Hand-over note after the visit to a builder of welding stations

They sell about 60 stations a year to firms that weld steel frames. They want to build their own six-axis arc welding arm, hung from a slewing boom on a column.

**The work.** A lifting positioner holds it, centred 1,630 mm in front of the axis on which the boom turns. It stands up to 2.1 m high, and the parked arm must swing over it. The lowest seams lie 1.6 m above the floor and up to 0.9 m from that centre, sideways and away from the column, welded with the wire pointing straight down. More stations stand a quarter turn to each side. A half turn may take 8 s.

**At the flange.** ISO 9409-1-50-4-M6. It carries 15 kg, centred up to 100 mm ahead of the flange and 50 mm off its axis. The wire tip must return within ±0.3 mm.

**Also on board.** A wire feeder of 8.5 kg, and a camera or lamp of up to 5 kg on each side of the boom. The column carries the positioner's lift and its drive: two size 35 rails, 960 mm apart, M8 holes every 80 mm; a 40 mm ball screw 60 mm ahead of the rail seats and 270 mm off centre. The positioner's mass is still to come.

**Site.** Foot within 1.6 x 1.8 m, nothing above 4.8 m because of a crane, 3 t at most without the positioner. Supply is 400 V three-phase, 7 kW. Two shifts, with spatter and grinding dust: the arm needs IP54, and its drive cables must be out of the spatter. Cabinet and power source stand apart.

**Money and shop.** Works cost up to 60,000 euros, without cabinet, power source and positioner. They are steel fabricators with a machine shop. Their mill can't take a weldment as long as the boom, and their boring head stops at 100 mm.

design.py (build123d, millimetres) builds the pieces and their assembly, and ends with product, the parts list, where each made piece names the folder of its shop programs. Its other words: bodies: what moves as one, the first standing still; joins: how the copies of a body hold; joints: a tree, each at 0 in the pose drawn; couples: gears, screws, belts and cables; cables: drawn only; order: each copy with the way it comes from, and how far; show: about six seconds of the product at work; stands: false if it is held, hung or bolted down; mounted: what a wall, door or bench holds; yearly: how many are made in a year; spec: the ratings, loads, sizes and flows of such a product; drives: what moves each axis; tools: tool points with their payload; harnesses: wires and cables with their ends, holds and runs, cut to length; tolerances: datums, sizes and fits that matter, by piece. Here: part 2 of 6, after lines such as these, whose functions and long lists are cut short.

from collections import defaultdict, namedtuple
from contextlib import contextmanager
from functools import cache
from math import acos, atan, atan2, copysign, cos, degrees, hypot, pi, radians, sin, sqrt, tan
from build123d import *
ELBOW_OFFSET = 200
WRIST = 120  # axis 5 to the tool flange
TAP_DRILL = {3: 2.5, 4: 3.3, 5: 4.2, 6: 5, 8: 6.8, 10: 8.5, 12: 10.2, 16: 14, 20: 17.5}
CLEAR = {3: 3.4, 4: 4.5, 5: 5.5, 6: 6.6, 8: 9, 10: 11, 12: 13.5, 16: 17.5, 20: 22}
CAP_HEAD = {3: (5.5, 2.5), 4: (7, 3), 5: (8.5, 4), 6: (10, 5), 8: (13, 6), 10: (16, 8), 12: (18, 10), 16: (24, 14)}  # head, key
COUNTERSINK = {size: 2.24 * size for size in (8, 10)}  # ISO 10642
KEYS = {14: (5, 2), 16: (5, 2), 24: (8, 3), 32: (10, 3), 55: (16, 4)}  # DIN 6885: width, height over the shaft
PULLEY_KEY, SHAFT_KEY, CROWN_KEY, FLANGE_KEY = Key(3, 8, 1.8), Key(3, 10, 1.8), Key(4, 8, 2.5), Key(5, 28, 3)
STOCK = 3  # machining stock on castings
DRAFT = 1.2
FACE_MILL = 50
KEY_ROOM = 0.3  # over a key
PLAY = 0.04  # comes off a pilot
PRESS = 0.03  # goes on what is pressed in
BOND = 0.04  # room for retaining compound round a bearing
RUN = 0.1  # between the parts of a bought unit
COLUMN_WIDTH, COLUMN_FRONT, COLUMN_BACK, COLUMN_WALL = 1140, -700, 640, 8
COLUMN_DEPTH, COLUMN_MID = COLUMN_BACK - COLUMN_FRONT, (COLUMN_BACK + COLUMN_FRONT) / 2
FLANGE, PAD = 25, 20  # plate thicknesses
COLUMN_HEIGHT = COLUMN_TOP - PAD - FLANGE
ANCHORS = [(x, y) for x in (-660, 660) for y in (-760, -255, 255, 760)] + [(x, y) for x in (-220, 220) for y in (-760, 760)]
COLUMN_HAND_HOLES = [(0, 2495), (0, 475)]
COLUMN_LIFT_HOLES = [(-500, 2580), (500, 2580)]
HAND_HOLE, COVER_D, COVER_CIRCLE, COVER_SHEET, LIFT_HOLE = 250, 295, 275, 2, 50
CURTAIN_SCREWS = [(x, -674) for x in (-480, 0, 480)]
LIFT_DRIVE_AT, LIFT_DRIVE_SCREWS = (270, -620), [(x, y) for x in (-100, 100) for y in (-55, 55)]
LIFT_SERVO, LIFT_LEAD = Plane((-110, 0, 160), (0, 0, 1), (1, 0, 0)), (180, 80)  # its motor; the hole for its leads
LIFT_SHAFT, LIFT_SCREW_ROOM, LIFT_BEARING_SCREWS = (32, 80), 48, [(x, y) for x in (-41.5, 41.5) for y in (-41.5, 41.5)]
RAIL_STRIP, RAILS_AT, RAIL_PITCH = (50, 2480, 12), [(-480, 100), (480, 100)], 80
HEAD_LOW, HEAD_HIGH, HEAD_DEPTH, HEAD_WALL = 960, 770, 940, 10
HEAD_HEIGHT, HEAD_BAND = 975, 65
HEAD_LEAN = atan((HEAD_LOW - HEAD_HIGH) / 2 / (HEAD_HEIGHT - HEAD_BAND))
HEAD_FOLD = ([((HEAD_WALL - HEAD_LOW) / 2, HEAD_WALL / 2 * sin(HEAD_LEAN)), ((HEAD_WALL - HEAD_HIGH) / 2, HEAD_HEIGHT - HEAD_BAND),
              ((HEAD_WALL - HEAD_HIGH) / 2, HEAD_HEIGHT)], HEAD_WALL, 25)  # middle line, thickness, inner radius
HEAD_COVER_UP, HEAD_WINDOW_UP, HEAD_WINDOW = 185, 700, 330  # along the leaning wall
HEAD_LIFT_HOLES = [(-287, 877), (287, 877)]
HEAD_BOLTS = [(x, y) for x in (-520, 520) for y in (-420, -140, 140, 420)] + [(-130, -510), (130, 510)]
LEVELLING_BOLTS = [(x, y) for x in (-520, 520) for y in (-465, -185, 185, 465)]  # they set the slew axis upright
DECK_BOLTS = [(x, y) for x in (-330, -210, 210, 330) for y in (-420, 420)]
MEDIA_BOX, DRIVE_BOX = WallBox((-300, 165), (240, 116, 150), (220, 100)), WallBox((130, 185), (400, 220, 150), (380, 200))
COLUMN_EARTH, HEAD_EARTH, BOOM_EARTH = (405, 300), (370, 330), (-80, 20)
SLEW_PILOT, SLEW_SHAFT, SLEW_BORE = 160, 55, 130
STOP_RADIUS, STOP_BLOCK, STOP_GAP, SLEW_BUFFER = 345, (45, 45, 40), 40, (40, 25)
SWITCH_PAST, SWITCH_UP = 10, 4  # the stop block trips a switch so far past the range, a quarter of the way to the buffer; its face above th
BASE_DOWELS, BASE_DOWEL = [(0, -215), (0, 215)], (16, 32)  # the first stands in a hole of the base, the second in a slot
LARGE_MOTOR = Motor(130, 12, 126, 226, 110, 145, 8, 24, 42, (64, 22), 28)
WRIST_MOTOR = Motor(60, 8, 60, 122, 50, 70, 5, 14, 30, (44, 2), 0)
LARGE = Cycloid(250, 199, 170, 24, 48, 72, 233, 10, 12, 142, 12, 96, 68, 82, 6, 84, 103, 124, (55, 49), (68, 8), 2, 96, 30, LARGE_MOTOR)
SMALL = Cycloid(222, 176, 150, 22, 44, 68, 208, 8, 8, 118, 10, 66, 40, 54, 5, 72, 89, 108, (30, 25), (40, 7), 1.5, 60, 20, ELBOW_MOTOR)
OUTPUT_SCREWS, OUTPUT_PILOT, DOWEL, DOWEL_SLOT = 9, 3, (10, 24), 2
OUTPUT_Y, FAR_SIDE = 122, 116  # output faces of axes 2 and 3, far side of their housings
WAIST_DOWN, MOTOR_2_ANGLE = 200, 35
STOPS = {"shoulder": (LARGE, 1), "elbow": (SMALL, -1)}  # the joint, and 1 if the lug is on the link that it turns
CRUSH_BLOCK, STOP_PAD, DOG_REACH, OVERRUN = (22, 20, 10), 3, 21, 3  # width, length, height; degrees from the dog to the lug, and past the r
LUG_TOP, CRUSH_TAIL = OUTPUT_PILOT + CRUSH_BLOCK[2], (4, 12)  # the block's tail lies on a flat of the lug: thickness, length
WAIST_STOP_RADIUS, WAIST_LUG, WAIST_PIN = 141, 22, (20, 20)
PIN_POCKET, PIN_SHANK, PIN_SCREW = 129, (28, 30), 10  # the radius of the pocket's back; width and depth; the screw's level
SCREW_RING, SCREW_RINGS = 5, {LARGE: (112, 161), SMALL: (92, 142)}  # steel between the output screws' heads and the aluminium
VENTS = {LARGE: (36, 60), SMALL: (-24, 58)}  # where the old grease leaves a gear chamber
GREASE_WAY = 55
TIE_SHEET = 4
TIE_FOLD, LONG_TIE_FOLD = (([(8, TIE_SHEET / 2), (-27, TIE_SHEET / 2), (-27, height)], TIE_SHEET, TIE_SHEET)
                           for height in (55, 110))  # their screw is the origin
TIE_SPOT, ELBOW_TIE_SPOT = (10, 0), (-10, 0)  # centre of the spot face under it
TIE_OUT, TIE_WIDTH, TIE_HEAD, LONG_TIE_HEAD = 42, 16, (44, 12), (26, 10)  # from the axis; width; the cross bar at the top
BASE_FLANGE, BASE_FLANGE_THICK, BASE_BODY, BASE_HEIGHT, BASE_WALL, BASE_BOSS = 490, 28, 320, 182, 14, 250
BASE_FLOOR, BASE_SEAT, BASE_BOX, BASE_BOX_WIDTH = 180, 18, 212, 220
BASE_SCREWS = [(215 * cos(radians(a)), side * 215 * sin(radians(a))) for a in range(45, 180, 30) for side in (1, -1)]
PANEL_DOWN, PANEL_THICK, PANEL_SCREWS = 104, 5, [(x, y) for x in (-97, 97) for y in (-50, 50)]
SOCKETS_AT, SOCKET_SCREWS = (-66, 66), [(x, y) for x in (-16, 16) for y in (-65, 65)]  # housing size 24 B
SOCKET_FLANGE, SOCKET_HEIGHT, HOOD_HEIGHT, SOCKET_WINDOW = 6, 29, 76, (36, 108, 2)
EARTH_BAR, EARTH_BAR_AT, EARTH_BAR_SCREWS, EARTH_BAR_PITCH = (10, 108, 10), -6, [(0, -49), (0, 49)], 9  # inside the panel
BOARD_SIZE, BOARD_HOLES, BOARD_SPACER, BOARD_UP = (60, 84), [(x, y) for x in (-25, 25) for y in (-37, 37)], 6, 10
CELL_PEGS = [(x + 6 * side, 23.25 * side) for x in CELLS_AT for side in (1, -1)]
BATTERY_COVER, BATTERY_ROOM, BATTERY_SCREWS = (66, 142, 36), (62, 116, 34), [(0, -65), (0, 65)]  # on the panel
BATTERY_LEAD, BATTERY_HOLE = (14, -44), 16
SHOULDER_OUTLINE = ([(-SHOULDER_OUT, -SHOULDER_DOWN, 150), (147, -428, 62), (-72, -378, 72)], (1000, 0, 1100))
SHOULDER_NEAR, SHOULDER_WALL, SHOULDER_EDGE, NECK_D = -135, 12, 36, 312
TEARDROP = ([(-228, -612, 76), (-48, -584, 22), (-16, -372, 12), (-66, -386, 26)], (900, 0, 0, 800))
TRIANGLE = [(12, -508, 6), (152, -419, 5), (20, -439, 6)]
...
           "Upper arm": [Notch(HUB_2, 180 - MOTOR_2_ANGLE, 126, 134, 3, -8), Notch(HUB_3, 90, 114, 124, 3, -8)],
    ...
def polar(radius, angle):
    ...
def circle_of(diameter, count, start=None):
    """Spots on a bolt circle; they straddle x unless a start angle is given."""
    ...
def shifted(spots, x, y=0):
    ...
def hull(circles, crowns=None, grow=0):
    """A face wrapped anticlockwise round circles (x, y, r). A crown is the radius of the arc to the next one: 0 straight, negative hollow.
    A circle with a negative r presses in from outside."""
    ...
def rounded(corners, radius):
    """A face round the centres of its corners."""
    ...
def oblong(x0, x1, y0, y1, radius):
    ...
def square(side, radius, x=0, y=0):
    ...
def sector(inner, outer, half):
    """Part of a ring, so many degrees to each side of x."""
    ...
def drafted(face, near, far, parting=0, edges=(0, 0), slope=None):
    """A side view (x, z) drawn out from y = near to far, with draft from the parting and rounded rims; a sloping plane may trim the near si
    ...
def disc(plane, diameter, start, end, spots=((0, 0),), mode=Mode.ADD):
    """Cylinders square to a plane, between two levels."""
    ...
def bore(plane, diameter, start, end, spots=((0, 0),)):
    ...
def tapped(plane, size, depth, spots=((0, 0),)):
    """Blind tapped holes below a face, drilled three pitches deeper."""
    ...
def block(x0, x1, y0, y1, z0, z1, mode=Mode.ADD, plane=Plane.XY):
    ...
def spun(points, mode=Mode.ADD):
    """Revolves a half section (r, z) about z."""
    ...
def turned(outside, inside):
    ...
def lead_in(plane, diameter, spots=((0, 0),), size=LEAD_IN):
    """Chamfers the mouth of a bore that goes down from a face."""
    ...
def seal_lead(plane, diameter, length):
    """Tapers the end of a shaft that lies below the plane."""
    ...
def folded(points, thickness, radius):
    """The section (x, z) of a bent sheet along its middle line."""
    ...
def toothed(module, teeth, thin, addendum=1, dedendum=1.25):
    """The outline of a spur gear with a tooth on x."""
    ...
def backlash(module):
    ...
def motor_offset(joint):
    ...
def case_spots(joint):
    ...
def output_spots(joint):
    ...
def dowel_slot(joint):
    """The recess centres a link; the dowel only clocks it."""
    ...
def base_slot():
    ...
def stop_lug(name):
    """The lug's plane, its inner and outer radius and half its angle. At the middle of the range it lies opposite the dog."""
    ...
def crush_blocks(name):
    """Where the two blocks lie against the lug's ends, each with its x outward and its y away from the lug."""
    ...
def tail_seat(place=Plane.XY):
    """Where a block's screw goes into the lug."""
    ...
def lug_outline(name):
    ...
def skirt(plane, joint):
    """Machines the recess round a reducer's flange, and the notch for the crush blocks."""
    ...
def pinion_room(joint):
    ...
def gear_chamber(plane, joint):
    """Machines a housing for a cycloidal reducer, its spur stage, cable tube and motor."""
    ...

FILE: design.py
def vent(plane, joint):
    return Plane(plane.from_local_coords((*VENTS[joint], joint.motor_face + 2)), plane.x_dir, plane.z_dir)


def key_floor(seat):
    return Plane((*polar(seat.diameter / 2 - seat.key.depth, seat.angle), seat.level), Z, polar(1, seat.angle))


def key_outline(key, run=0):
    half = (key.length - key.width) / 2
    return rounded([(min(run, 0) - half, 0), (max(run, 0) + half, 0)], key.width / 2)


def key_seats(*seats):
    for seat in seats:
        extrude(key_floor(seat) * key_outline(seat.key, seat.run), seat.key.width, dir=key_floor(seat).z_dir, mode=CUT)


def keyway_top(diameter, key):
    return diameter / 2 + key.width - key.depth + KEY_ROOM


def keyway(diameter, key, start, end, angle=0):
    block(0, keyway_top(diameter, key), -key.width / 2, key.width / 2, start, end, CUT, Rot(0, 0, angle))


def notch_outline(notch):
    return rounded([polar(notch.inner, notch.angle), polar(notch.outer, notch.angle)], NOTCH_WIDTH / 2)


def zero_notches(*notches):
    for notch in notches:
        extrude(notch.plane.offset(notch.top) * notch_outline(notch), notch.floor - notch.top, dir=notch.plane.z_dir, mode=CUT)


def grease_port(plane):
    bore(plane, 8, -10, 1)
    bore(plane, TAP_DRILL[8], -GREASE_WAY, 0)


def output_seat(plane, joint, thickness):
    """Machines a link for a reducer's output: recess, screw holes, dowel slot and the seat of the cable tube."""
    bore(plane, joint.carrier, 0, 10)
    lead_in(plane.offset(OUTPUT_PILOT), joint.carrier)
    bore(plane, CLEAR[joint.out_screw], -thickness, 0, output_spots(joint))
    extrude(plane * dowel_slot(joint), thickness, dir=-plane.z_dir, mode=CUT)
    bore(plane, joint.tube[0], -thickness, 0)


# ---------------------------------------------------------------- castings of the arm
@cache
def base_skin():
    lean = tan(radians(DRAFT))
    with BuildPart() as skin:
        with Locations((0, 0, STOCK)):
            Cone(BASE_BODY / 2 - BASE_HEIGHT * lean, BASE_BODY / 2, BASE_HEIGHT + STOCK, align=DOWN)
        fillet(skin.edges().sort_by(Axis.Z)[0], 5)
        with BuildPart() as box:
            with BuildSketch(Plane.XY.offset(-10)), Locations(((BASE_BOX + 5) / 2, 0)):
                RectangleRounded(BASE_BOX + 5, BASE_BOX_WIDTH, 8)
            extrude(amount=12 - BASE_HEIGHT, taper=DRAFT)
            fillet(box.faces().sort_by(Axis.Z)[0].edges(), 3)
        spun([(0, STOCK), (BASE_FLANGE / 2, STOCK), (BASE_FLANGE / 2 - 1, 4 - BASE_FLANGE_THICK), (BASE_FLANGE / 2 - 5, -BASE_FLANGE_THICK),
              (BASE_BODY / 2 + 6, -BASE_FLANGE_THICK), (BASE_BODY / 2 - 4, -BASE_FLANGE_THICK - 10), (BASE_BOSS / 2 + 1, 10 - BASE_HEIGHT),
              (BASE_BOSS / 2, -WAIST_DOWN - OUTPUT_PILOT - STOCK), (0, -WAIST_DOWN - OUTPUT_PILOT - STOCK)])
        with BuildSketch(Plane.XY.offset(4 - BASE_HEIGHT)), Locations((8 - WAIST_STOP_RADIUS, 0)):  # the stop lug of axis 1
            RectangleRounded(34, WAIST_LUG, 3)
        extrude(amount=BASE_HEIGHT - WAIST_DOWN - 6, taper=2)
    return skin.part


@cache
def base_casting():
    inner = BASE_BODY / 2 - BASE_WALL
    with BuildPart() as casting:
        add(base_skin())
        spun([(0, STOCK), (inner, STOCK), (inner - 4, 24 - BASE_HEIGHT), (inner - 12, 16 - BASE_HEIGHT), (108, 16 - BASE_HEIGHT),
              (96, STOCK - BASE_FLOOR), (24, STOCK - BASE_FLOOR), (23, -220), (0, -220)], CUT)
        extrude(PANEL_FACE.offset(10) * oblong(-86, 86, -56, 56, 8), -120, mode=CUT)
    return casting.part


def make_base():
    with BuildPart() as base:
        add(base_casting())
        bore(Plane.XY, BASE_FLANGE + 2, 0, STOCK)
        bore(JOINT_1, BASE_BOSS + 4, OUTPUT_PILOT, 10)
        bore(Plane.XY, LARGE.carrier, -BASE_FLOOR, 0)
        output_seat(JOINT_1, LARGE, WAIST_DOWN - BASE_FLOOR)
        bore(Plane.XY, CLEAR[16], -BASE_FLANGE_THICK, 0, BASE_SCREWS)
        bore(Plane.XY, 34, -BASE_FLANGE_THICK, -BASE_SEAT, BASE_SCREWS)
        block(BASE_BOX, BASE_BOX + 10, -BASE_BOX_WIDTH, BASE_BOX_WIDTH, -WAIST_DOWN, -BASE_FLANGE_THICK - 2, CUT)
        tapped(PANEL_FACE, 6, 14, PANEL_SCREWS)
        bore(Plane.XY, BASE_DOWEL[0], -BASE_SEAT, 0, BASE_DOWELS[:1])
        extrude(base_slot(), -BASE_SEAT, dir=Z, mode=CUT)
        zero_notches(*NOTCHES["Base"])
        tapped(BASE_TIE, 5, 10)
        tapped(BASE_INNER_EARTH, 6, 11)
        tapped(BASE_CLIP, 4, 7, BASE_CLIP_HOLES)
        extrude(BASE_EARTH * oblong(*BASE_FIELD), 4, dir=BASE_EARTH.z_dir, mode=CUT)
        tapped(BASE_EARTH, 6, 12)
    return base.part


@cache
def shoulder_skin():
    seat = -WAIST_DOWN - LARGE.seat
    top = seat + 2 * STOCK
    with BuildPart() as skin:
        # The neck: round at the reducer, drawn out to a tail over the waist motor.
        extrude(Plane.XY.offset(top) * hull([(0, 0, NECK_D / 2), (166, -82, 46), (166, 82, 46)], (0, 900, 0)), -150)
        spun([(0, top), (NECK_D / 2 + 1, top), (NECK_D / 2 + 1, -254), (260, -318), (260, -400), (0, -400)], KEEP)
        with BuildSketch(Plane.YZ):
            Polygon((-160, seat + 2), (-160, -286), (-143, -328), (-142, -386), (-120, -394), (100, -394), (118, -386), (120, -330),
                    (160, -286), (160, seat + 2), (0, top - 1), align=None)
        extrude(amount=300, both=True, mode=KEEP)
        with BuildSketch(Plane.XZ):
            Polygon((-200, -335), (-200, -420), (-5, -420), (-5, -345), (-60, -335), align=None)
        extrude(amount=200, both=True, mode=CUT)
        add(drafted(hull(*SHOULDER_OUTLINE), SHOULDER_NEAR - 20, FAR_SIDE, edges=(SHOULDER_EDGE, 10), slope=SHOULDER_CHEEK))
        notch = SHOULDER_NIPPLES[0] * hull([(0, -22, 5), (12, 6, 6), (-12, 6, 6)])
        extrude(notch, 20, taper=-10, mode=CUT)
        add(drafted(oblong(ZERO_PAD[0] - 29, ZERO_PAD[0] + 29, ZERO_PAD[2] - 4, ZERO_PAD[2] + 30, 6), 0, 104))
    return skin.part


def shoulder_channel(grow=0):
    """The channel along the housing's back, which deepens toward the waist motor."""
    floor = Plane((-205, 0, -760), (235, 0, 170), (170, 0, -235))
    with BuildPart() as channel:
        extrude(floor.offset(-grow) * oblong(-20, 310, -CHANNEL_Y[1] - grow, -CHANNEL_Y[0] + grow, 24), 70 + grow)
        fillet(channel.faces().sort_by(Axis(floor.origin, floor.z_dir))[0].edges(), 8 + grow)
    return channel.part


@cache
def shoulder_casting():
    motor_floor = -WAIST_DOWN - LARGE.motor_face - 2
    with BuildPart() as room:
        add(drafted(hull(*SHOULDER_OUTLINE, -SHOULDER_WALL), SHOULDER_NEAR, FAR_SIDE - SHOULDER_WALL,
                    edges=(SHOULDER_EDGE - SHOULDER_WALL, 6), slope=SHOULDER_CHEEK.offset(-SHOULDER_WALL)))
        extrude(Plane.XY.offset(motor_floor) * oblong(-90, 198, -100, 98, 28), -100)
        block(-400, 400, -200, 200, motor_floor, 0, CUT)
        with BuildPart():  # the neck is hollow round the gearing of axis 1
            extrude(Plane.XY.offset(motor_floor - 1) * hull([(0, 0, 142), (140, -78, 36), (140, 78, 36)]), 44)
            block(-200, 200, -130, 108, -400, 0, KEEP)
            block(-66, 0, -122, -90, motor_floor - 26, motor_floor)
            bore(JOINT_1, LARGE.case + 22, 0, 200)
            block(0, 200, -71, 71, -400, 0, CUT)
            block(-200, 45, 0, 200, -400, 0, CUT)
        add(shoulder_channel(SHOULDER_WALL), mode=CUT)
        # What stays as metal round the grease ways and the gearing of axis 2.
        for port in SHOULDER_NIPPLES:
            bore(port, 30, -GREASE_WAY, 0)
        bore(JOINT_2, LARGE.flange + 34, 0, LARGE.seat + 30)
        bore(JOINT_2, LARGE.case + 24, 0, LARGE.motor_face + 2)
        bore(JOINT_2, pinion_room(LARGE) + 24, LARGE.gear - 14, LARGE.motor_face, [(motor_offset(LARGE), 0)])
        extrude(JOINT_2.offset(LARGE.motor_face + 2) * square(142, 18, motor_offset(LARGE)), -26, mode=CUT)
    with BuildPart() as casting:
        add(shoulder_skin())
        add(room.part, mode=CUT)
        for window in (hull(*TEARDROP), hull(TRIANGLE)):
            extrude(Plane.XZ.offset(90) * window, 80, mode=CUT)
        extrude(Plane.XZ.offset(-90) * hull(TRIANGLE), -60, mode=CUT)
        add(shoulder_channel(), mode=CUT)
        for level, reach in ((-400, 197), (-452, 215)):  # the waist motor comes out this way
            extrude(Plane.XY.offset(level) * oblong(25, reach, CHANNEL_Y[0] + 2, CHANNEL_Y[1] - 2, 16), -660 - level, mode=CUT)
        bore(Plane((-80, 0, -670), Y, (170, 0, -235)), 50, -20, 10)  # for the lifting hook
        for joint in (JOINT_1, JOINT_2):
            bore(joint, LARGE.case - 2 * STOCK, 0, LARGE.floor - STOCK)
            bore(joint, pinion_room(LARGE) - 2 * STOCK, LARGE.gear - 1, LARGE.motor_face + 10, [(motor_offset(LARGE), 0)])
        bore(JOINT_1, LARGE.tube[0] - STOCK, 0, LARGE.motor_face + 10)
        bore(JOINT_2, LARGE.flange + 10 - 2 * STOCK, 0, LARGE.seat - STOCK)
    return casting.part


def make_shoulder_housing():
    with BuildPart() as housing:
        add(shoulder_casting())
        bore(JOINT_1, NECK_D + 20, 0, LARGE.seat)
        skirt(JOINT_2, LARGE)
        for joint in (JOINT_1, JOINT_2):
            gear_chamber(joint, LARGE)
        for seat in SHOULDER_TIES:
            extrude(seat * rounded([TIE_SPOT, (FACE_MILL, 0)], FACE_MILL / 2), STOCK, dir=seat.z_dir, mode=CUT)
            tapped(seat, 5, 10)
        block(-40, 40, -70, 70, 0, 10, CUT, ZERO_FACE)
        tapped(ZERO_FACE, 5, 9, ZERO_SCREWS)
        tapped(SHOULDER_TAIL, 8, 10)
        for port in SHOULDER_NIPPLES:
            grease_port(port)
        zero_notches(*NOTCHES["Shoulder housing"])
    return housing.part


@cache
def upper_arm_skin():
    with BuildPart() as skin:
        add(drafted(hull(*ARM_OUTLINE), OUTPUT_Y + 1, ARM_BACK - 1, ARM_PARTING, (12, ARM_EDGE)))
        for hub, diameter in ((HUB_2, 256), (HUB_3, 232)):
            with Locations(hub.offset(OUTPUT_PILOT + STOCK)):
                Cone(diameter / 2, diameter / 2 - 1, 26, align=DOWN)
        for name in STOPS:
            plane, inner, outer, half = stop_lug(name)
            loft([plane.offset(level) * sector(inner - STOCK + lean, outer + 0.9 - lean, half + 1.5 - lean / 2)
                  for level, lean in ((OUTPUT_PILOT + 1, 0), (LUG_TOP + STOCK, 0.5))], ruled=True)
        for window in ARM_WINDOWS:
            extrude(window.offset(-9) * hull(ARM_WINDOW, grow=17.5), 9 + STOCK, taper=5)
    return skin.part


@cache
def upper_arm_casting():
    with BuildPart() as room:
        add(drafted(hull(*ARM_OUTLINE, -ARM_WALL), OUTPUT_Y + 1 + ARM_WALL, ARM_BACK - 1 - ARM_WALL, ARM_PARTING, (5, ARM_EDGE - ARM_WALL)))
        for window in ARM_WINDOWS:
            extrude(window.offset(ARM_FLOOR + STOCK - ARM_BACK) * hull([(0, 0, 135), (0, -112, 44)]), -20, taper=-30, mode=CUT)
    with BuildPart() as casting:
        add(upper_arm_skin())
        add(room.part, mode=CUT)
        for window in ARM_WINDOWS:
            extrude(window.offset(-20) * hull(ARM_WINDOW), 30, mode=CUT)
    return casting.part


def make_upper_arm():
    with BuildPart() as arm:
        add(upper_arm_casting())
        for name, hub, joint in (("shoulder", HUB_2, LARGE), ("elbow", HUB_3, SMALL)):
            with BuildSketch(stop_lug(name)[0].offset(OUTPUT_PILOT)):
                Circle(135)
                add(lug_outline(name), mode=CUT)
            extrude(amount=CRUSH_BLOCK[2], mode=CUT)
            bore(hub, 270, LUG_TOP, LUG_TOP + 5)
            output_seat(hub, joint, ARM_FLOOR - OUTPUT_Y)
            for seat in crush_blocks(name):
                tapped(tail_seat(seat), 4, 10)
        zero_notches(*NOTCHES["Upper arm"])
        for window in ARM_WINDOWS:
            extrude(window * hull(ARM_WINDOW, grow=20), 10, mode=CUT)
            floor = window.offset(ARM_FLOOR - ARM_BACK)
            extrude(floor * hull(ARM_WINDOW, grow=-2), 10, mode=CUT)
            bore(window, 5, -ARM_COVER_THREAD, 0, ARM_COVER_SCREWS)
            tapped(floor, 5, 9, [(-14, ARM_TIE)])
        tapped(ARM_WINDOWS[0].offset(ARM_FLOOR - ARM_BACK), 6, 10, [ARM_EARTH])
    return arm.part


def elbow_section(wall=0):
    """The housing seen along the forearm (y, z): crowned on the near side."""
    crown = [(y + wall * 1.1, max(z, ELBOW_BOTTOM + wall) if wall else z) for y, z in ELBOW_CROWN]
    low, far = crown[-1][1], ELBOW_FAR - wall
    with BuildSketch(Plane.YZ) as section:
        with BuildLine():
            Spline(*crown)
            Polyline(crown[-1], (0, low - 1.2), (52 - wall / 2, low))
            RadiusArc((52 - wall / 2, low), (far + 2, -215), -95)
            Polyline((far + 2, -215), (130, -140), (130, crown[0][1]), crown[0])
        make_face()
    return section.sketch


def elbow_side(wall=0):
    """The body that sweeps from the barrel down to the rear cover (x, z)."""
    rear, top = (ELBOW_REAR - 12, -24) if wall else (ELBOW_REAR + 7, 2)
    with BuildSketch() as side:
        with BuildLine():
            front = ThreePointArc((wall - 124, top), (wall * 1.1 - 88, -165), (wall * 1.4 + 22, -300))
            if wall:
                Polyline(front @ 1, (rear, -300), (rear, top), front @ 0)
            else:
                Polyline(front @ 1, (168, -300), (rear, -140), (rear, top), front @ 0)
        make_face()
    return side.face()


def elbow_lobe(wall=0):
    return drafted(hull([(NOSE_FACE + 48, -96, 48), (NOSE_FACE + 20, -175, 20), (-40, -175, 20), (-40, -68, 20)], grow=-wall),
                   LOBE_NEAR + wall, 50 - wall, edges=(5, 5))


@cache
def elbow_skin():
    with BuildPart() as skin:
        add(drafted(Face(Wire.make_circle(BARREL / 2)), -125, FAR_SIDE))
        add(drafted(elbow_side(), -125, ELBOW_FAR))
        extrude(elbow_section(), 200, both=True, mode=KEEP)
        fillet(skin.faces().filter_by(GeomType.EXTRUSION).sort_by(SortBy.AREA)[-1].edges(), 6)
        with BuildPart():
            disc(NOSE, NOSE_D, 2 * STOCK, NOSE_FACE - 40)
            add(drafted(oblong(NOSE_FACE - 4, 100, -300, -100, 5), -100, 100), mode=KEEP)
        add(elbow_lobe())
        extrude(SIDE_FACE * rounded(SIDE_PLATE, 9), -8, taper=-20)
    return skin.part


@cache
def elbow_casting():
    inner = BARREL / 2 - BARREL_WALL
    with BuildPart() as room:
        add(drafted(elbow_side(BARREL_WALL), -125, ELBOW_FAR - BARREL_WALL))
        extrude(elbow_section(BARREL_WALL), 200, both=True, mode=KEEP)
        disc(NOSE, ROLL_UNIT - 2 * STOCK, 10, NOSE_FACE - 30)
        disc(NOSE, NOSE_D - 2 * BARREL_WALL, -ROLL_LENGTH, NOSE_FACE - 30)
        with BuildPart():
            add(elbow_lobe(BARREL_WALL + 1))
            bore(NOSE, NOSE_D, 0, -ROLL_LENGTH)
        extrude(REAR_FACE.offset(-20) * rounded(MOTOR_PLATE, MOTOR_PLATE_CORNER - 13), 80)
        with BuildSketch(Plane.XZ.offset(SMALL.seat + 20 - OUTPUT_Y)) as window:
            Circle(inner)
            with Locations((0, -48)):
                Rectangle(BARREL, inner, align=(Align.CENTER, Align.MAX), mode=CUT)
            fillet(window.vertices().group_by(Axis.Y)[0], 26)
        extrude(amount=200)
        # What stays as metal: round the gearing of axis 3, over the wrist's gears, and the web that carries the roll shaft.
        block(NOSE_FACE, ELBOW_REAR + STOCK, -130, 130, *PARTITION, CUT)
        bore(JOINT_3, BARREL - 2, 0, SMALL.seat + 26)
        bore(JOINT_3, SMALL.case + 18, 0, SMALL.motor_face + 2)
        block(0, BARREL / 2, -50, 50, 0, SMALL.motor_face + 2, CUT, JOINT_3)
        block(BULKHEAD[0], BULKHEAD[1] - 2, -130, 130, -ELBOW_OFFSET - 18, -ELBOW_OFFSET + 18, CUT)
        bore(Plane.YZ, 60, BULKHEAD[0] - 2, BULKHEAD[1] + 2, [(0, -ELBOW_OFFSET)])
    with BuildPart() as casting:
        add(elbow_skin())
        add(room.part, mode=CUT)
        extrude(REAR_FACE.offset(STOCK) * rounded(MOTOR_PLATE, MOTOR_PLATE_CORNER + 2), 60, mode=CUT)
        extrude(SIDE_FACE.offset(5) * rounded([(-24, 14), (-8, -14), (30, -14), (24, 14)], 7), -22, mode=CUT)
        extrude(BOTTOM_FACE.offset(5) * oblong(-16, 40, -30, 30, 8), -18, mode=CUT)
        bore(JOINT_3, SMALL.flange + 10 - 2 * STOCK, 0, SMALL.seat - STOCK)
        bore(JOINT_3, SMALL.case - 2 * STOCK, 0, SMALL.floor - STOCK)
    return casting.part


def make_elbow_housing():
    with BuildPart() as housing:
        add(elbow_casting())
        skirt(JOINT_3, SMALL)
        gear_chamber(JOINT_3, SMALL)
        motor = ELBOW_TIE.to_local_coords(JOINT_3.from_local_coords((motor_offset(SMALL), 0)))
        extrude(ELBOW_TIE * rounded([ELBOW_TIE_SPOT, (motor.X, motor.Y)], FACE_MILL / 2), STOCK, dir=ELBOW_TIE.z_dir, mode=CUT)
        tapped(ELBOW_TIE, 5, 10)
        zero_notches(*NOTCHES["Elbow housing"])
        bore(NOSE, NOSE_D + 2, 0, 10)
        bore(NOSE, ROLL_UNIT, -ROLL_LENGTH - 1, 0)
        lead_in(NOSE, ROLL_UNIT)
        tapped(NOSE, 5, 14, circle_of(NOSE_CIRCLE, NOSE_SCREWS))
        extrude(REAR_FACE * rounded(MOTOR_PLATE, MOTOR_PLATE_CORNER + REAR_COVER_WALL + 1.5), 60, mode=CUT)
        tapped(REAR_FACE, 5, REAR_THREAD, MOTOR_PLATE_SCREWS)
        bore(REAR_FACE, 4, -14, 0, MOTOR_PLATE_DOWELS)
        bore(REAR_FACE, 18, 0, 20, COVER_NOTCHES)
        grease_port(ELBOW_NIPPLE)
        for diameter, start in BULKHEAD_BORES:
            bore(Plane.YZ, diameter, start, BULKHEAD[1] + 3, [(0, -ELBOW_OFFSET)])
        bore(Plane.YZ, 5, BULKHEAD[0] - 3, BULKHEAD[1], KEEPERS)
        block(-100, 120, -80, 80, 0, 10, CUT, BOTTOM_FACE)
        tapped(BOTTOM_FACE, 4, 8, BOTTOM_PLATE)
        bore(BOTTOM_FACE, 9, -10, 0, [COVER_ACCESS])
        bore(BOTTOM_FACE, 5, -30, 0, [PULLEY_ACCESS])
        tapped(SIDE_FACE, 4, SIDE_THREAD, SIDE_PLATE)
        tapped(Plane.XZ.offset(-LOBE_NEAR), 8, 10, LOBE_HOLES)  # for a hose guide
        plug = Plane(ELBOW_PLUG, X, -Y)
        bore(plug, 20, 0, 4)
        bore(plug, 8, -12, 0)
    return housing.part


@cache
def forearm_skin():
    front, rear = FOREARM_ENDS
    root = rear - NOSE_RING - 1
    with BuildPart() as skin:
        with BuildSketch(Plane.XY):
            Polygon((front, 0), (root + 4, 0), (root + 4, FOREARM_D[1] / 2), (front + 68, FOREARM_D[0] / 2), (front, FOREARM_D[0] / 2), align=None)
        revolve(axis=Axis.X)
        add(drafted(oblong(0, root + STOCK, -100, 100, 5), -100, 100), mode=KEEP)
        disc(Plane.YZ, FOREARM_SPIGOT + 2 * STOCK, root, rear + STOCK)
        head = hull([(y, z, 12) for y, z in ((-45, -43), (45, -43), (45, 43), (-45, 43))], (500,) * 4)
        with BuildPart():
            extrude(Plane.YZ.offset(front - STOCK) * head, 80)
            with BuildSketch(Plane.XY):
                Polygon((front - STOCK, 0), (front + 74, 0), (front + 74, 50), (front + 52, 60), (front + 20, 80), (front - STOCK, 80), align=None)
            revolve(axis=Axis.X, mode=KEEP)
            for y, z in FORK_SCREWS:
                niche = Pos(y, z) * Rot(0, 0, copysign(2 * DRAFT, -y * z)) * square(40, 7, copysign(13, y), copysign(13, z))
                extrude(Plane.YZ.offset(front + 14) * niche, 80, mode=CUT)
        add(drafted(oblong(front - STOCK + 0.1, rear + STOCK - 0.1, -100, 100, 5), -100, 100), mode=KEEP)
        for side in (1, -1):  # the long flats
            flat = Plane((root, side * 61, 0), (225, side * 7, 0), (-7, side * 225, 0))
            extrude(flat * oblong(-225, 20, -45, 45, 5), 15, taper=-20, mode=CUT)
    return skin.part


@cache
def forearm_casting():
    front, rear = FOREARM_ENDS
    small, large = (d / 2 - FOREARM_WALL for d in FOREARM_D)
    with BuildPart() as casting:
        add(forearm_skin())
        for x, wide, high in ((front - 10, 32, 32.5), (front + 18, 32, 32.5), (front + 34, small - 1, small), (front + 68, small - 1, small),
                              (rear - 44, large - 8, large - 1), (rear - 24, 35, 35.5), (rear + 10, 35, 35.5)):
            with BuildSketch(Plane.YZ.offset(x)):
                Ellipse(wide, high)
        loft(ruled=True, mode=CUT)
    return casting.part


def make_forearm():
    front, rear = Plane((FOREARM_ENDS[0], 0, 0), Y, -X), Plane((FOREARM_ENDS[1], 0, 0), Z, X)
    with BuildPart() as forearm:
        add(forearm_casting())
        bore(front, 180, 0, 10)
        bore(front, 70, -14, 0)
        lead_in(front, 70)
        bore(front, CLEAR[6], -15, 0, FORK_SCREWS)
        bore(rear, 180, 0, 10)
        with BuildSketch(rear):
            Circle(90)
            Circle(FOREARM_SPIGOT / 2, mode=CUT)
        extrude(amount=-NOSE_RING - 1, mode=CUT)
        bore(rear, ROLL_PILOT, -5, 0)
        lead_in(rear, ROLL_PILOT)
        tapped(rear, 6, 13, circle_of(ROLL_OUT_CIRCLE, ROLL_SCREWS))
        zero_notches(*NOTCHES["Forearm"])
    return forearm.part

@cache
def torch_bracket_casting():
    with BuildPart() as casting:
        clamp = Pos(*TORCH_AT) * Rot(0, 0, TORCH_TILT)  # in the side view
        for plane, view, diameter, height in ((Plane.XY.offset(BRACKET_RING / 2), Pos(0, BRACKET_RING / 2), MOUNT_D + 4, BRACKET_RING),
                                              (TORCH, clamp, TORCH_BARREL + 18, TORCH_CLAMP)):
            with BuildPart():
                add(drafted(view * centred(2 * diameter, height + 2 * STOCK, 5), -diameter, diameter))
                disc(plane, diameter, -height, height, mode=KEEP)
        add(drafted(clamp * oblong(0, TORCH_LUG[0] + 9, -10, 10, 3), -TORCH_LUG[1] / 2, TORCH_LUG[1] / 2))
        with BuildSketch(mode=Mode.PRIVATE) as crank:
            Polygon((30, 1), (62, 1), (85, 38), (98, 43), (94, 61), (74, 55), (52, 19), (30, 19), align=None)
            fillet(crank.vertices().filter_by(lambda v: 40 < v.X < 90), 10)
        add(drafted(crank.face(), -18, 18))
    return casting.part


def make_torch_bracket():
    with BuildPart() as bracket:
        add(torch_bracket_casting())
        bore(Plane.XY, MOUNT_D + 6, -5, 0)
        bore(Plane.XY, MOUNT_D + 6, BRACKET_RING, BRACKET_RING + 5)
        bore(Plane.XY, TOOL_RIM + 1, 0, BRACKET_RING)
        bore(Plane.XY, CLEAR[5], 0, BRACKET_RING, circle_of(MOUNT_CIRCLE, 4))
        bore(Plane.XY, 9.5, 0, 6, circle_of(MOUNT_CIRCLE, 4))
        for way in (1, -1):
            bore(TORCH, TORCH_BARREL + 20, way * TORCH_CLAMP / 2, way * 20)
        bore(TORCH, TORCH_BARREL, -20, 20)
        bore(TORCH, 4, -TORCH_CLAMP / 2, -5.5, [TORCH_PIN])
        block(0, 50, -1, 1, -20, 20, CUT, TORCH)
        tapped(Plane.XZ.offset(18), 4, 8, BRACKET_HOLES)
        lug = Plane(TORCH.from_local_coords((TORCH_LUG[0], 0, 0)), X, -Y)
        bore(lug, CLEAR[6], 0, 20)
        bore(lug, 11, TORCH_LUG[1] / 2 - 2, 30)
        bore(lug, 6, -20, 0)
    return bracket.part


def rear_cover_body(grow, below=0):
    """The cover's inside, or with its wall as grow the outside; z runs back from the housing."""
    corner, end = MOTOR_PLATE_CORNER + grow, REAR_COVER - REAR_COVER_WALL + grow
    with BuildPart() as body:
        loft([Plane.XY.offset(-below) * rounded(MOTOR_PLATE, corner + 0.4 + 0.03 * below),
              Plane.XY.offset(MOTOR_PLATE_THICK + 2) * rounded(MOTOR_PLATE, corner),
              Plane.XY.offset(REAR_COVER + 1) * rounded(REAR_COVER_END, corner)], ruled=True)
        split(bisect_by=Plane.XY.offset(end), keep=Keep.BOTTOM)
        fillet(body.faces().sort_by(Axis.Z)[-1].edges(), 5 + grow)
        scoop = Plane((-79 - grow, 0, 70), Y, (-10, 0, 1))
        floor = rounded([(-92, -12), (-176, -12), (-215, -120), (-66, -120)], 12 - grow * tan(radians(17.5)))
        extrude(scoop * floor, 20, taper=-55, mode=CUT)
        split(bisect_by=Plane((-70, 0, REAR_COVER - 5), Y, (-1, 0, 1)).offset(grow - grow / 10), keep=Keep.BOTTOM)
    return body.part


def make_rear_cover():
    with BuildPart() as cover:
        add(rear_cover_body(REAR_COVER_WALL))
        add(rear_cover_body(0, 1), mode=CUT)
        split(bisect_by=Plane.XY.offset(REAR_COVER_GAP))
        for spot, way in REAR_COVER_SCREWS:
            bore(Plane((*spot, MOTOR_PLATE_THICK / 2), z_dir=way), CLEAR[4], -2, 8)
    return cover.part


# ---------------------------------------------------------------- machined pieces of the arm
def turned_piece(steps, *keys):
    with BuildPart() as piece:
        turned(*steps)
        key_seats(*keys)
    return piece.part


def pin_pocket(play=0, corner=6.5):
    half = (PIN_SHANK[0] - play) / 2
    return oblong(PIN_POCKET, NECK_D / 2 + 10, -half, half, corner)


def pin_shank():
    with BuildSketch() as shank:
        add(pin_pocket(RUN, 7))
        Circle(NECK_D / 2, mode=KEEP)
    return shank.face()


def make_waist_ring():
    with BuildPart() as ring:
        turned(*WAIST_RING)
        bore(Plane.XY, CLEAR[10], 0, 20, case_spots(LARGE))
        bore(Plane.XY, 18, 0, WAIST_SINK, case_spots(LARGE))
        extrude(pin_pocket(), PIN_SHANK[1], dir=Z, mode=CUT)
        tapped(PIN_SEAT, 8, 15)
        zero_notches(*NOTCHES["Waist ring"])
    return ring.part


def make_stop_pin():
    with BuildPart() as pin:
        extrude(pin_shank(), PIN_SHANK[1] - SHIM, dir=Z)
        disc(Plane.XY, WAIST_PIN[0], -WAIST_PIN[1], 0, [(WAIST_STOP_RADIUS, 0)])
        bore(PIN_SEAT, CLEAR[8], 0, PIN_GRIP)
        bore(PIN_SEAT, CAP_HEAD[8][0] + 1, PIN_GRIP, 2 * PIN_GRIP)
    return pin.part


def crush_outline():
    (width, length, height), (thickness, tail) = CRUSH_BLOCK, CRUSH_TAIL
    side = width / 2
    return polygon((-side, 0), (side - thickness, 0), (side - thickness, -tail), (side, -tail), (side, length), (-side, length))


def make_crush_block():
    with BuildPart() as soft:
        extrude(crush_outline(), CRUSH_BLOCK[2] / 2, both=True)
        bore(tail_seat(), CLEAR[4], 0, CRUSH_TAIL[0])
    return soft.part


def dog_outline(joint):
    return sector(joint.case / 2 + 1.5, joint.flange / 2 + 4, 360 / joint.case_count + 8)


def dog_screws(joint):
    return [polar(joint.case_circle / 2, side * 360 / joint.case_count) for side in (0, -1, 1)]


def dog_flanks():
    """The planes of the dog's two feet, with x along the faces that the blocks strike and y away from them."""
    return [Plane(Rot(0, 0, side * DOG_REACH) * Pos(0, -side * (CRUSH_BLOCK[1] + STOP_PAD)) * Rot(0, 0, 90 - 90 * side)) for side in (1, -1)]


def stop_dog(joint):
    """It lies on the reducer's flange under three of its screws; the lug passes over its feet."""
    height, foot, (middle, *ends) = joint.front - OUTPUT_PILOT - 1, joint.front - LUG_TOP - 1, dog_screws(joint)
    with BuildPart() as dog:
        extrude(dog_outline(joint), height, dir=Z)
        for flank_plane in dog_flanks():
            block(-joint.flange, joint.flange, 0, joint.flange, foot, height, CUT, flank_plane)
        bore(Plane.XY, CLEAR[joint.case_screw], 0, height, [middle])
        bore(Plane.XY, CAP_HEAD[joint.case_screw][0] + 1, foot, height, [middle])
        with Locations(Plane.XY.offset(foot)), Locations(*ends):
            CounterSinkHole(CLEAR[joint.case_screw] / 2, COUNTERSINK[joint.case_screw] / 2, counter_sink_angle=90)
    return dog.part


def make_large_stop_dog():
    return stop_dog(LARGE)


def make_small_stop_dog():
    return stop_dog(SMALL)


def make_nose_ring():
    with BuildPart() as ring:
        turned(*NOSE_RING_STEPS)
        bore(Plane.XY, 5, 0, NOSE_RING, circle_of(ROLL_CASE_CIRCLE, ROLL_SCREWS, 0))
        bore(Plane.XY, CLEAR[5], 0, NOSE_RING, circle_of(NOSE_CIRCLE, NOSE_SCREWS))
        bore(Plane.XY, 9.5, NOSE_RING - 6, NOSE_RING, circle_of(NOSE_CIRCLE, NOSE_SCREWS))
        zero_notches(*NOTCHES["Nose ring"])
    return ring.part


def cable_tube(joint):
    with BuildPart() as tube:
        turned(*TUBES[joint])
        seal_lead(Plane.XY.offset(TUBE_LENGTHS[joint]), joint.tube[0], TUBE_LEADS[joint])
    return tube.part


def make_large_cable_tube():
    return cable_tube(LARGE)


def make_small_cable_tube():
    return cable_tube(SMALL)


def set_screw_seat(gear):
    """Where a gear's set screw meets the shaft, in the middle of the hub and opposite the key; and the screw's size."""
    shaft, length = gear.steps[1][0]
    level = min(gear.start / 2, 9) if gear.start else (gear.end + length) / 2
    return Plane((-shaft / 2, 0, level), Z, -X), 6 if shaft in (LARGE_MOTOR.shaft, SLEW_SHAFT) else 4


def spur_gear(gear, keyed=False, joint=None):
    with BuildPart() as wheel:
        turned(*gear.steps)
        with BuildSketch(Plane.XY.offset(gear.start)):
            Circle(gear.module * (gear.teeth + 4) / 2)
            add(toothed(gear.module, gear.teeth, backlash(gear.module), 1.1), mode=CUT)
        extrude(amount=gear.end - gear.start, mode=CUT)
        if joint:
            bore(Plane.XY, CLEAR[joint.hub_screw], 0, gear.end, circle_of(joint.hub_circle, 4))
        else:
            seat, size = set_screw_seat(gear)
            bore(seat, size, -2, 20)
        if keyed:
            shaft, length = gear.steps[1][0]
            width, height = KEYS[shaft]
            block(0, shaft / 2 + height + KEY_ROOM, -width / 2, width / 2, 0, length, CUT)
    return wheel.part


def make_large_centre_gear():
    return spur_gear(CENTRE_GEARS[LARGE], joint=LARGE)


def make_small_centre_gear():
    return spur_gear(CENTRE_GEARS[SMALL], joint=SMALL)


def make_large_pinion():
    return spur_gear(PINIONS[LARGE], keyed=True)


def make_elbow_pinion():
    return spur_gear(PINIONS[SMALL], keyed=True)


def make_slew_pinion():
    return spur_gear(SLEW_PINION, keyed=True)


def make_roll_shaft():
    return turned_piece(ROLL_SHAFT, *ROLL_KEYS)


def make_bend_shaft():
    return turned_piece(BEND_SHAFT, BEND_KEY)


def make_bend_middle_shaft():
    return turned_piece(BEND_MIDDLE)


def make_shaft_muff():
    return turned_piece(MUFF)


def make_bend_tail_shaft():
    with BuildPart() as shaft:
        for land in BEND_TAIL:
            disc(Plane.XY, *land)
        bore(Plane.XY, BEND_SHAFT_BORE, 0, BEND_TAIL_LENGTH)
        key_seats(TAIL_KEY)
    return shaft.part


def make_twist_shaft():
    with BuildPart() as shaft:
        for land in TWIST_SHAFT:
            disc(Plane.XY, *land)
        bore(Plane.YZ, BEVEL_PIN[0], -5, 5, [(0, APEX["Twist"] + TWIST_BEVEL.pin - TWIST_SHAFT_FRONT)])
        key_seats(TWIST_KEY)
    return shaft.part


def make_bearing_disc():
    diameter, start, width = DISC_GROOVE
    with BuildPart() as carrier:
        turned(*BEARING_DISC)
        bore(Plane.XY, diameter, start, start + width)
    return carrier.part


def cross_shaft(name):
    with BuildPart() as shaft:
        turned(*CROSS_SHAFTS[name])
        bore(Plane.YZ, BEVEL_PIN[0], -5, 5, [(0, CROSS_BEVELS[name].pin - CROSS_START[name])])
        key_seats(PULLEY_KEYS[name])
        tapped(Plane.XY.offset(SHAFT_END - CROSS_START[name]), 4, 10)
    return shaft.part


def make_bend_cross_shaft():
    return cross_shaft("Bend")


def make_twist_cross_shaft():
    return cross_shaft("Twist")


def make_wave_shaft():
    with BuildPart() as shaft:
        turned(*WAVE_SHAFT)
        bore(Plane.XY, 4, 0, WAVE_WEB[0] - WAVE_START, circle_of(WAVE_CIRCLE, 4))
        key_seats(PULLEY_KEYS["Wave"])
        tapped(Plane.XY.offset(SHAFT_END - WAVE_START), 4, 10)
    return shaft.part


def spline_screws():
    return circle_of(SET_CIRCLE, 12)[1:-1]  # none under the belt


def drum_screws():
    return circle_of(CUP_CIRCLE, CUP_SCREWS, -120)[:9]  # none under the mitre gear


def make_reducer_sleeve():
    with BuildPart() as sleeve:
        turned(*REDUCER_SLEEVE)
        seal_lead(-Plane.XY, REDUCER_SLEEVE[0][0][0], SLEEVE_LEAD)
        bore(Plane.XY, CLEAR[4], 0, SPLINE[0], spline_screws())
    return sleeve.part


def make_clamp_ring():
    return turned_piece(CLAMP_RING)


def clamp_washer(thickness):
    return flat_piece(Face(Wire.make_circle(RING_SHOULDERS[0] / 2)), thickness, (CUP_BORE + 0.5, [(0, 0)]), (CLEAR[4], circle_of(CUP_CIRCLE, CUP_SCREWS)))


def make_clamp_washer():
    """The flexspline's screws draw it onto the hub, and its rim onto the output bearing's inner ring."""
    return clamp_washer(CUP_FACE - HUB_FACE)


def make_bearing_plate():
    with BuildPart() as plate:
        turned(*BEARING_PLATE)
        with BuildSketch():
            Circle(SET_D / 2)
            Circle(PLATE_HUB / 2, mode=CUT)
        extrude(amount=SPLINE[1] + SHIM - PLATE_START, mode=CUT)
        bore(Plane.XY, CLEAR[4], 0, PLATE_START, spline_screws())
    return plate.part


def make_bend_hub():
    with BuildPart() as hub:
        turned(*BEND_HUB)
        bore(Plane.XY, 4, 0, HUB_FACE - HUB_START, circle_of(CUP_CIRCLE, CUP_SCREWS) + drum_screws())
    return hub.part


def make_crown_hub():
    with BuildPart() as hub:
        turned(*CROWN_HUB)
        bore(Plane.XY, 4, 0, HUB_FACE - HUB_START, circle_of(CUP_CIRCLE, CUP_SCREWS))
        for key in CROWN_KEYS:
            keyway(key.diameter, CROWN_KEY, 0, CROWN_BOSS[1], key.angle)
    return hub.part


def make_cross_spacer(name):
    return turned_piece(CROSS_SPACERS[name])


def make_bearing_spacer():
    return turned_piece(BEARING_SPACER)


def make_tool_flange():
    face = Plane.XY.offset(WRIST - FLANGE_START)  # ISO 9409-1-50-4-M6
    with BuildPart() as flange:
        turned(*TOOL_FLANGE)
        bore(face, TOOL_RECESS, -TOOL_DEPTH, 0)
        lead_in(face, TOOL_RECESS)
        bore(face, 6, -14, 0, circle_of(TOOL_CIRCLE, 4))
        bore(face, 6, -14, 0, [(TOOL_CIRCLE / 2, 0)])
        key_seats(MITRE_KEY)
        tapped(-Plane.XY, 8, 19)
        zero_notches(*NOTCHES["Tool flange"])
    return flange.part


def motor_spot(train, slide=0):
    """A wrist motor's place (y, z) in the elbow housing."""
    y, z = polar(train.centres + slide, 90 - train.angle)
    return y, z - ELBOW_OFFSET


def motor_slot(train):
    return rounded([motor_spot(train, -MOTOR_SLIDE), motor_spot(train, MOTOR_SLIDE)], WRIST_MOTOR.pilot / 2 + PLAY)


def motor_level(train):
    """Where a wrist motor's face lies in the motor plate."""
    return train.face + MOTOR_GAP - ELBOW_REAR


def motor_bosses():
    """The outline and the underside of the boss under both cups, and of that under the deeper one."""
    (side, corner), roll, bend = MOTOR_BOSS, TRAINS["Roll"], TRAINS["Bend"]
    (left, z), right = motor_spot(roll), motor_spot(bend)[0]
    return [(oblong(left - side / 2, y + side / 2, z - side / 2, z + side / 2, corner), motor_level(train) - MOTOR_FLOOR)
            for train, y in ((bend, right), (roll, left))]


def make_motor_plate():
    with BuildPart() as plate:
        extrude(rounded(MOTOR_PLATE, MOTOR_PLATE_CORNER), MOTOR_PLATE_THICK)
        for outline, underside in motor_bosses():
            extrude(outline, underside, dir=Z)
        bore(Plane.XY, PLATE_HOLE, 0, MOTOR_PLATE_THICK, [PLATE_HOLE_AT])
        bore(Plane.XY, CLEAR[5], 0, MOTOR_PLATE_THICK, MOTOR_PLATE_SCREWS)
        bore(Plane.XY, 5, 0, MOTOR_PLATE_THICK, [PLATE_TIE])
        bore(Plane.XY, 6, 0, MOTOR_PLATE_THICK, [PLATE_EARTH])
        bore(Plane.XY, 4, 0, MOTOR_PLATE_THICK, MOTOR_PLATE_DOWELS)
        bore(Plane.XY, TAIL_BEARING[1], 0, TAIL_BEARING[2] + TAIL_FLOAT, [(0, -ELBOW_OFFSET)])
        lead_in(Plane((0, -ELBOW_OFFSET, 0), X, -Z), TAIL_BEARING[1])
        for train in TRAINS.values():
            face = Plane.XY.offset(motor_level(train))
            extrude(face * square(*MOTOR_CUP, *motor_spot(train)), WRIST_MOTOR.length, dir=Z, mode=CUT)
            extrude(face * motor_slot(train), MOTOR_PLATE_THICK, dir=-Z, mode=CUT)
            bore(face, 4, -MOTOR_PLATE_THICK, 0, shifted(circle_of(WRIST_MOTOR.circle, 4), *motor_spot(train)))
        for spot, way in REAR_COVER_SCREWS:
            tapped(Plane((*spot, MOTOR_PLATE_THICK / 2), z_dir=way), 4, 9)
    return plate.part


def cheek_outline(flange=0):
    """The wrist from the side; the fork has a flange at its root."""
    root = FOREARM_ENDS[0]
    with BuildSketch() as outline:
        Circle(CHEEK_D / 2)
        Rectangle(root, FORK_NECK, align=(Align.MIN, Align.CENTER))
        fillet(outline.vertices().filter_by(lambda v: 10 < v.X < 60), 12)
        if flange:
            Polygon(*((x, side * z) for side in (-1, 1) for x, z in ((root - 24, FORK_NECK / 2), (root - 12, flange), (root, flange))[::-side]), align=None)
            fillet(outline.vertices().filter_by(lambda v: abs(v.X - root + 24) < 1), 12)
    return outline.face()


def belt_room():
    """The hollow of a cheek cover, which fits either side."""
    x, z = ROLLERS["Twist"]
    with BuildSketch() as room:
        Circle(SET_D / 2)
        add(hull([(0, 0, 24), (x, -z, 15), (APEX["Bend"], 0, 24), (x, z, 15)]))
    return room.face()


def roller_screw(name):
    return shifted([ROLLERS[name]], ROLLER_THROW)


def bevel_room(y, width, height):
    return oblong(y - width / 2, y + width / 2, -height / 2, height / 2, 8)


def make_wrist_fork():
    root = Plane.YZ.offset(FOREARM_ENDS[0])
    with BuildPart() as fork:
        extrude(Plane.XZ * cheek_outline(FORK_FLANGE), FORK_WIDTH / 2, both=True)
        block(-CHEEK_D, FORK_STEPS[0][0], -FORK_GAP / 2, FORK_GAP / 2, -CHEEK_D, CHEEK_D, CUT)
        for (start, floor), (end, height) in zip(FORK_STEPS, FORK_STEPS[1:]):
            for up in (Z, -Z):
                extrude(Plane(up * floor, X, up) * oblong(0, end, -FORK_GAP / 2, FORK_GAP / 2, FORK_CORNER), CHEEK_D, dir=up, mode=CUT)
        for name, cheek in CHEEKS.items():
            face, cross, (groove, start, width) = cheek.offset(FORK_WIDTH / 2), [(APEX[name], 0)], CROSS_GROOVE
            bore(cheek, SET_ROOM, SET_SEAT, FORK_WIDTH)
            bore(cheek, SET_LEDGE, 0, SET_SEAT)
            bore(cheek, 4, 0, SET_SEAT, spline_screws())
            bore(cheek, CROSS_SEAT, CROSS_BEVELS[name].back - SHIM, FORK_WIDTH, cross)
            bore(cheek, CROSS_SEAT - 3, 12, FORK_WIDTH, cross)
            bore(cheek, groove, start, start + width, cross)
            lead_in(face, CROSS_SEAT, cross)
            tapped(face, 4, 11, CHEEK_SCREWS + STRIP_SCREWS)
            tapped(face, 5, 12, roller_screw(name))
        for floor, *room in FORK_ROOMS:
            extrude(Plane.YZ.offset(floor) * bevel_room(*room), 80, mode=CUT)
        bore(root, FORK_PILOT[0], -FORK_PILOT[1], 0)
        lead_in(root, FORK_PILOT[0])
        tapped(root, 6, 13, FORK_SCREWS)
        zero_notches(*NOTCHES["Wrist fork"])
    return fork.part


def make_cheek_cover():
    top = Plane.XY.offset(CHEEK_COVER)
    with BuildPart() as cover:
        extrude(cheek_outline(), CHEEK_COVER)
        chamfer(cover.faces().sort_by(Axis.Z)[-1].edges(), CHEEK_EDGE)
        extrude(belt_room(), CHEEK_HOLLOW, mode=CUT)
        bore(top, CLEAR[4], -CHEEK_COVER, 0, CHEEK_SCREWS + STRIP_SCREWS)
        bore(top, 8.5, -CHEEK_SINK, 0, CHEEK_SCREWS)
        bore(top, CHEEK_PLUG, -CHEEK_COVER, 0, CHEEK_PLUGS)
        extrude(top * oblong(*CHEEK_FIELD), -SHIM, mode=CUT)
    return cover.part


def drum_outline(end):
    """The swing body from the side, with its neck up to a level."""
    side = [*NECK_TAPER, (end, NECK_TAPER[-1][1])] if end > NECK_TAPER[-1][0] else NECK_TAPER
    with BuildSketch() as outline:
        Circle(DRUM_D / 2)
        Polygon(*((-level, way * half) for way in (1, -1) for level, half in side[::way]), align=None)
        fillet(outline.vertices().filter_by(lambda v: -DRUM_D / 2 < v.X < 0), 10)
    return outline.face()


def make_swing_body():
    near, far, half = CHEEKS["Twist"], CHEEKS["Bend"], DRUM_WIDTH / 2
    with BuildPart() as body:
        extrude(far * drum_outline(NECK_TAPER[-1][0]), half, both=True)
        disc(HAND, NECK, 0, NECK_END)
        bore(near, DRUM_ROOM, -DRUM_FLOOR, half)
        bore(near, DRUM_RELIEF[0], DRUM_RELIEF[1], half)
        bore(near, DRUM_SEAT + BOND, SLEEVE_START, half)
        bore(far, SEAL_RELIEF, HUB_START, half)
        bore(far, DRUM_SEAL[1], half - DRUM_SEAL[2], half)
        disc(far, DRUM_PILOT[0] - PLAY, HUB_START, DRUM_PILOT[1])
        extrude(far * oblong(*DRUM_WINDOW), half, dir=far.z_dir, mode=CUT)
        bore(far, CLEAR[4], 0, half, drum_screws())
        lead_in(near.offset(half), DRUM_SEAT)
        lead_in(far.offset(half), DRUM_SEAL[1])
        bore(HAND, NECK_BORE - PRESS, FLANGE_BEARINGS[0] - 1, NECK_END)  # P7; the cups go into the warmed body
        bore(HAND, FLANGE_BEVEL.hub + 3, 30, NECK_END)
        lead_in(HAND.offset(NECK_END), NECK_BORE)
        for diameter, start, width in NECK_GROOVES:
            bore(HAND, diameter, start, start + width)
        bore(HAND, DRUM_PLUG, -DRUM_D, 0)
        zero_notches(*NOTCHES["Swing body"])
    return body.part


# ---------------------------------------------------------------- sheet pieces of the arm
def flat_piece(outline, thickness, *holes):
    """A plate on z = 0; holes are (diameter, spots) or faces."""
    with BuildPart() as plate:
        with BuildSketch():
            add(outline)
            for hole in holes:
                if isinstance(hole, Face):
                    add(hole, mode=CUT)
                else:
                    with Locations(*hole[1]):
                        Circle(hole[0] / 2, mode=CUT)
        extrude(amount=thickness)
    return plate.part


def polygon(*corners):
    return Face(Wire.make_polygon(corners))


def trapezium(low, high, height):
    return polygon((-low / 2, 0), (low / 2, 0), (high / 2, height), (-high / 2, height))


def centred(width, depth, radius=10):
    return oblong(-width / 2, width / 2, -depth / 2, depth / 2, radius)


def make_arm_cover():
    return flat_piece(hull(ARM_WINDOW, grow=16), 3, (CLEAR[5], ARM_COVER_SCREWS))


def make_elbow_side_plate():
    return flat_piece(rounded(SIDE_PLATE, 7), 2, (CLEAR[4], SIDE_PLATE))


def make_elbow_bottom_plate():
    return flat_piece(rounded(BOTTOM_PLATE, 7), 2, (CLEAR[4], BOTTOM_PLATE))


def make_wrist_strip():
    return flat_piece(oblong(102, 122, -48, 48, 2), 2, (CLEAR[4], STRIP_SCREWS))


def make_reducer_shim():
    return flat_piece(Face(Wire.make_circle(SET_D / 2 - 0.4)), SHIM, (SET_LEDGE + 0.6, [(0, 0)]), (CLEAR[4], spline_screws()))


def zero_blank():
    return flat_piece(centred(56, 76, 3), 3, (CLEAR[5], ZERO_SCREWS))


def make_zero_plate():
    with BuildPart() as plate:
        add(zero_blank())
        ends, width, depth = ZERO_LINE
        extrude(Plane.XY.offset(3) * rounded(ends, width / 2), -depth, dir=Z, mode=CUT)
    return plate.part


def screw_ring(joint):
    inside, outside = SCREW_RINGS[joint]
    return flat_piece(Face(Wire.make_circle(outside / 2)), SCREW_RING, (inside, [(0, 0)]), (CLEAR[joint.out_screw] - 0.5, output_spots(joint)))


def make_large_screw_ring():
    return screw_ring(LARGE)


def make_small_screw_ring():
    return screw_ring(SMALL)

def make_connector_panel():
    windows = [Pos(x, 0) * centred(*SOCKET_WINDOW) for x in SOCKETS_AT]
    return flat_piece(centred(212, 146, 5), PANEL_THICK, *windows, (CLEAR[6], PANEL_SCREWS), (3, shifted(BOARD_HOLES, 0, BOARD_UP)),
                      (BATTERY_HOLE, [BATTERY_LEAD]), (4, shifted(EARTH_BAR_SCREWS, EARTH_BAR_AT)),
                      (4, BATTERY_SCREWS + [spot for x in SOCKETS_AT for spot in shifted(SOCKET_SCREWS, x)]))


def make_battery_cover():
    with BuildPart() as cover:
        extrude(centred(*BATTERY_COVER[:2], 7), BATTERY_COVER[2])
        chamfer(cover.faces().sort_by(Axis.Z)[-1].edges(), 1)
        extrude(centred(*BATTERY_ROOM[:2], 6.5), BATTERY_ROOM[2], mode=CUT)
        bore(Plane.XY, CLEAR[4], 0, BATTERY_COVER[2], BATTERY_SCREWS)
        bore(Plane.XY, 8, SOCKET_FLANGE, BATTERY_COVER[2], BATTERY_SCREWS)
    return cover.part


def make_tie_bracket(fold=TIE_FOLD, head=TIE_HEAD):
    with BuildPart() as bracket:
        extrude(folded(*fold), TIE_WIDTH / 2, both=True)
        (x, top), (width, height) = fold[0][-1], head
        block(x - TIE_SHEET / 2, x + TIE_SHEET / 2, -width / 2, width / 2, top - height, top)
        bore(Plane.XY, CLEAR[5], 0, TIE_SHEET)
    return bracket.part


def make_long_tie_bracket():
    return make_tie_bracket(LONG_TIE_FOLD, LONG_TIE_HEAD)


def make_battery_board():
    return flat_piece(centred(*BOARD_SIZE, 3), 1.6, (3.2, BOARD_HOLES), (2.64, CELL_PEGS))


# ---------------------------------------------------------------- column and head
def cover_screws(x=0, y=0):
    return shifted(circle_of(COVER_CIRCLE, 4), x, y)


def make_column_foot():
    screw = shifted([LIFT_DRIVE_AT], 0, -COLUMN_MID)
    return flat_piece(centred(1420, 1620, 40), FLANGE, centred(960, 900, 100), (28, ANCHORS), (LIFT_SCREW_ROOM, screw),
                      (12, shifted(LIFT_BEARING_SCREWS, *screw[0])))


def make_column_side():
    return flat_piece(trapezium(COLUMN_DEPTH, COLUMN_DEPTH, COLUMN_HEIGHT), COLUMN_WALL, (HAND_HOLE, COLUMN_HAND_HOLES),
                      (LIFT_HOLE, COLUMN_LIFT_HOLES), (6, [spot for hole in COLUMN_HAND_HOLES for spot in cover_screws(*hole)]))


def make_column_wall():
    return flat_piece(trapezium(COLUMN_WIDTH - 2 * COLUMN_WALL, COLUMN_WIDTH - 2 * COLUMN_WALL, COLUMN_HEIGHT), COLUMN_WALL)


def make_rail_strip():
    width, length, thickness = RAIL_STRIP
    return flat_piece(trapezium(width, width, length), thickness, (8, [(0, y) for y in range(RAIL_PITCH // 2, length, RAIL_PITCH)]))


def make_column_top():
    return flat_piece(oblong(-COLUMN_WIDTH / 2 - 20, COLUMN_WIDTH / 2 + 20, COLUMN_FRONT - 20, COLUMN_BACK + 60, 6), PAD, centred(760, 760, 100),
                      (20, HEAD_BOLTS), (12, shifted(LIFT_DRIVE_SCREWS, *LIFT_DRIVE_AT)), (LIFT_SCREW_ROOM, [LIFT_DRIVE_AT]),
                      (CLEAR[8], CURTAIN_SCREWS), (6, [COLUMN_EARTH]))


def make_round_cover():
    return flat_piece(Face(Wire.make_circle(COVER_D / 2)), COVER_SHEET, (CLEAR[6], cover_screws()))


def make_head_foot():
    return flat_piece(centred(1110, 1090), FLANGE, centred(860, 840, 80), (CLEAR[20], HEAD_BOLTS), (16, LEVELLING_BOLTS))


def head_outline():
    band = HEAD_HEIGHT - HEAD_BAND
    return polygon((-HEAD_LOW / 2, 0), (HEAD_LOW / 2, 0), (HEAD_HIGH / 2, band), (HEAD_HIGH / 2, HEAD_HEIGHT),
                   (-HEAD_HIGH / 2, HEAD_HEIGHT), (-HEAD_HIGH / 2, band))


def make_head_front():
    return flat_piece(head_outline(), HEAD_WALL, (LIFT_HOLE, [*HEAD_LIFT_HOLES, LIFT_LEAD]), (HAND_HOLE, [(0, HEAD_COVER_UP)]),
                      (6, cover_screws(0, HEAD_COVER_UP)))


def box_screws(box):
    width, height, depth = box.size
    return [(x * (width / 2 - 30), y * (height / 2 + 12)) for x in (-1, 1) for y in (-1, 1)]


def make_head_back():
    boxes = (MEDIA_BOX, DRIVE_BOX)
    return flat_piece(head_outline(), HEAD_WALL, (LIFT_HOLE, HEAD_LIFT_HOLES), *(Pos(box.at) * centred(*box.window, 12) for box in boxes),
                      *((6, shifted(box_screws(box), *box.at)) for box in boxes), (6, [HEAD_EARTH]))


def leaning_face():
    """The outer face of the head's left wall, y up the slope."""
    return Plane((-HEAD_LOW / 2 + HEAD_WALL / 2 * (1 - cos(HEAD_LEAN)), 0, HEAD_WALL * sin(HEAD_LEAN)), -Y,
                 (Vector(HEAD_FOLD[0][1][0], 0, HEAD_FOLD[0][1][1]) - Vector(HEAD_FOLD[0][0][0], 0, HEAD_FOLD[0][0][1])).cross(Y))


def make_head_right_side():
    with BuildPart() as wall:
        extrude(folded(*HEAD_FOLD), HEAD_DEPTH / 2 - HEAD_WALL, both=True)
    return wall.part


def make_head_left_side():
    with BuildPart() as wall:
        add(make_head_right_side())
        for diameter, spots in ((HAND_HOLE, [(0, HEAD_COVER_UP)]), (6, cover_screws(0, HEAD_COVER_UP)), (HEAD_WINDOW, [(0, HEAD_WINDOW_UP)])):
            bore(leaning_face(), diameter, -2 * HEAD_WALL, 1, spots)
    return wall.part


def make_head_frame():
    return flat_piece(centred(HEAD_HIGH, HEAD_DEPTH, 2), FLANGE, centred(720, 780, 80), (16, DECK_BOLTS))


def switch_spots():
    return [(side * STOP_RADIUS, STOP_BLOCK[2] / 2 + SWITCH_PAST) for side in (-1, 1)]
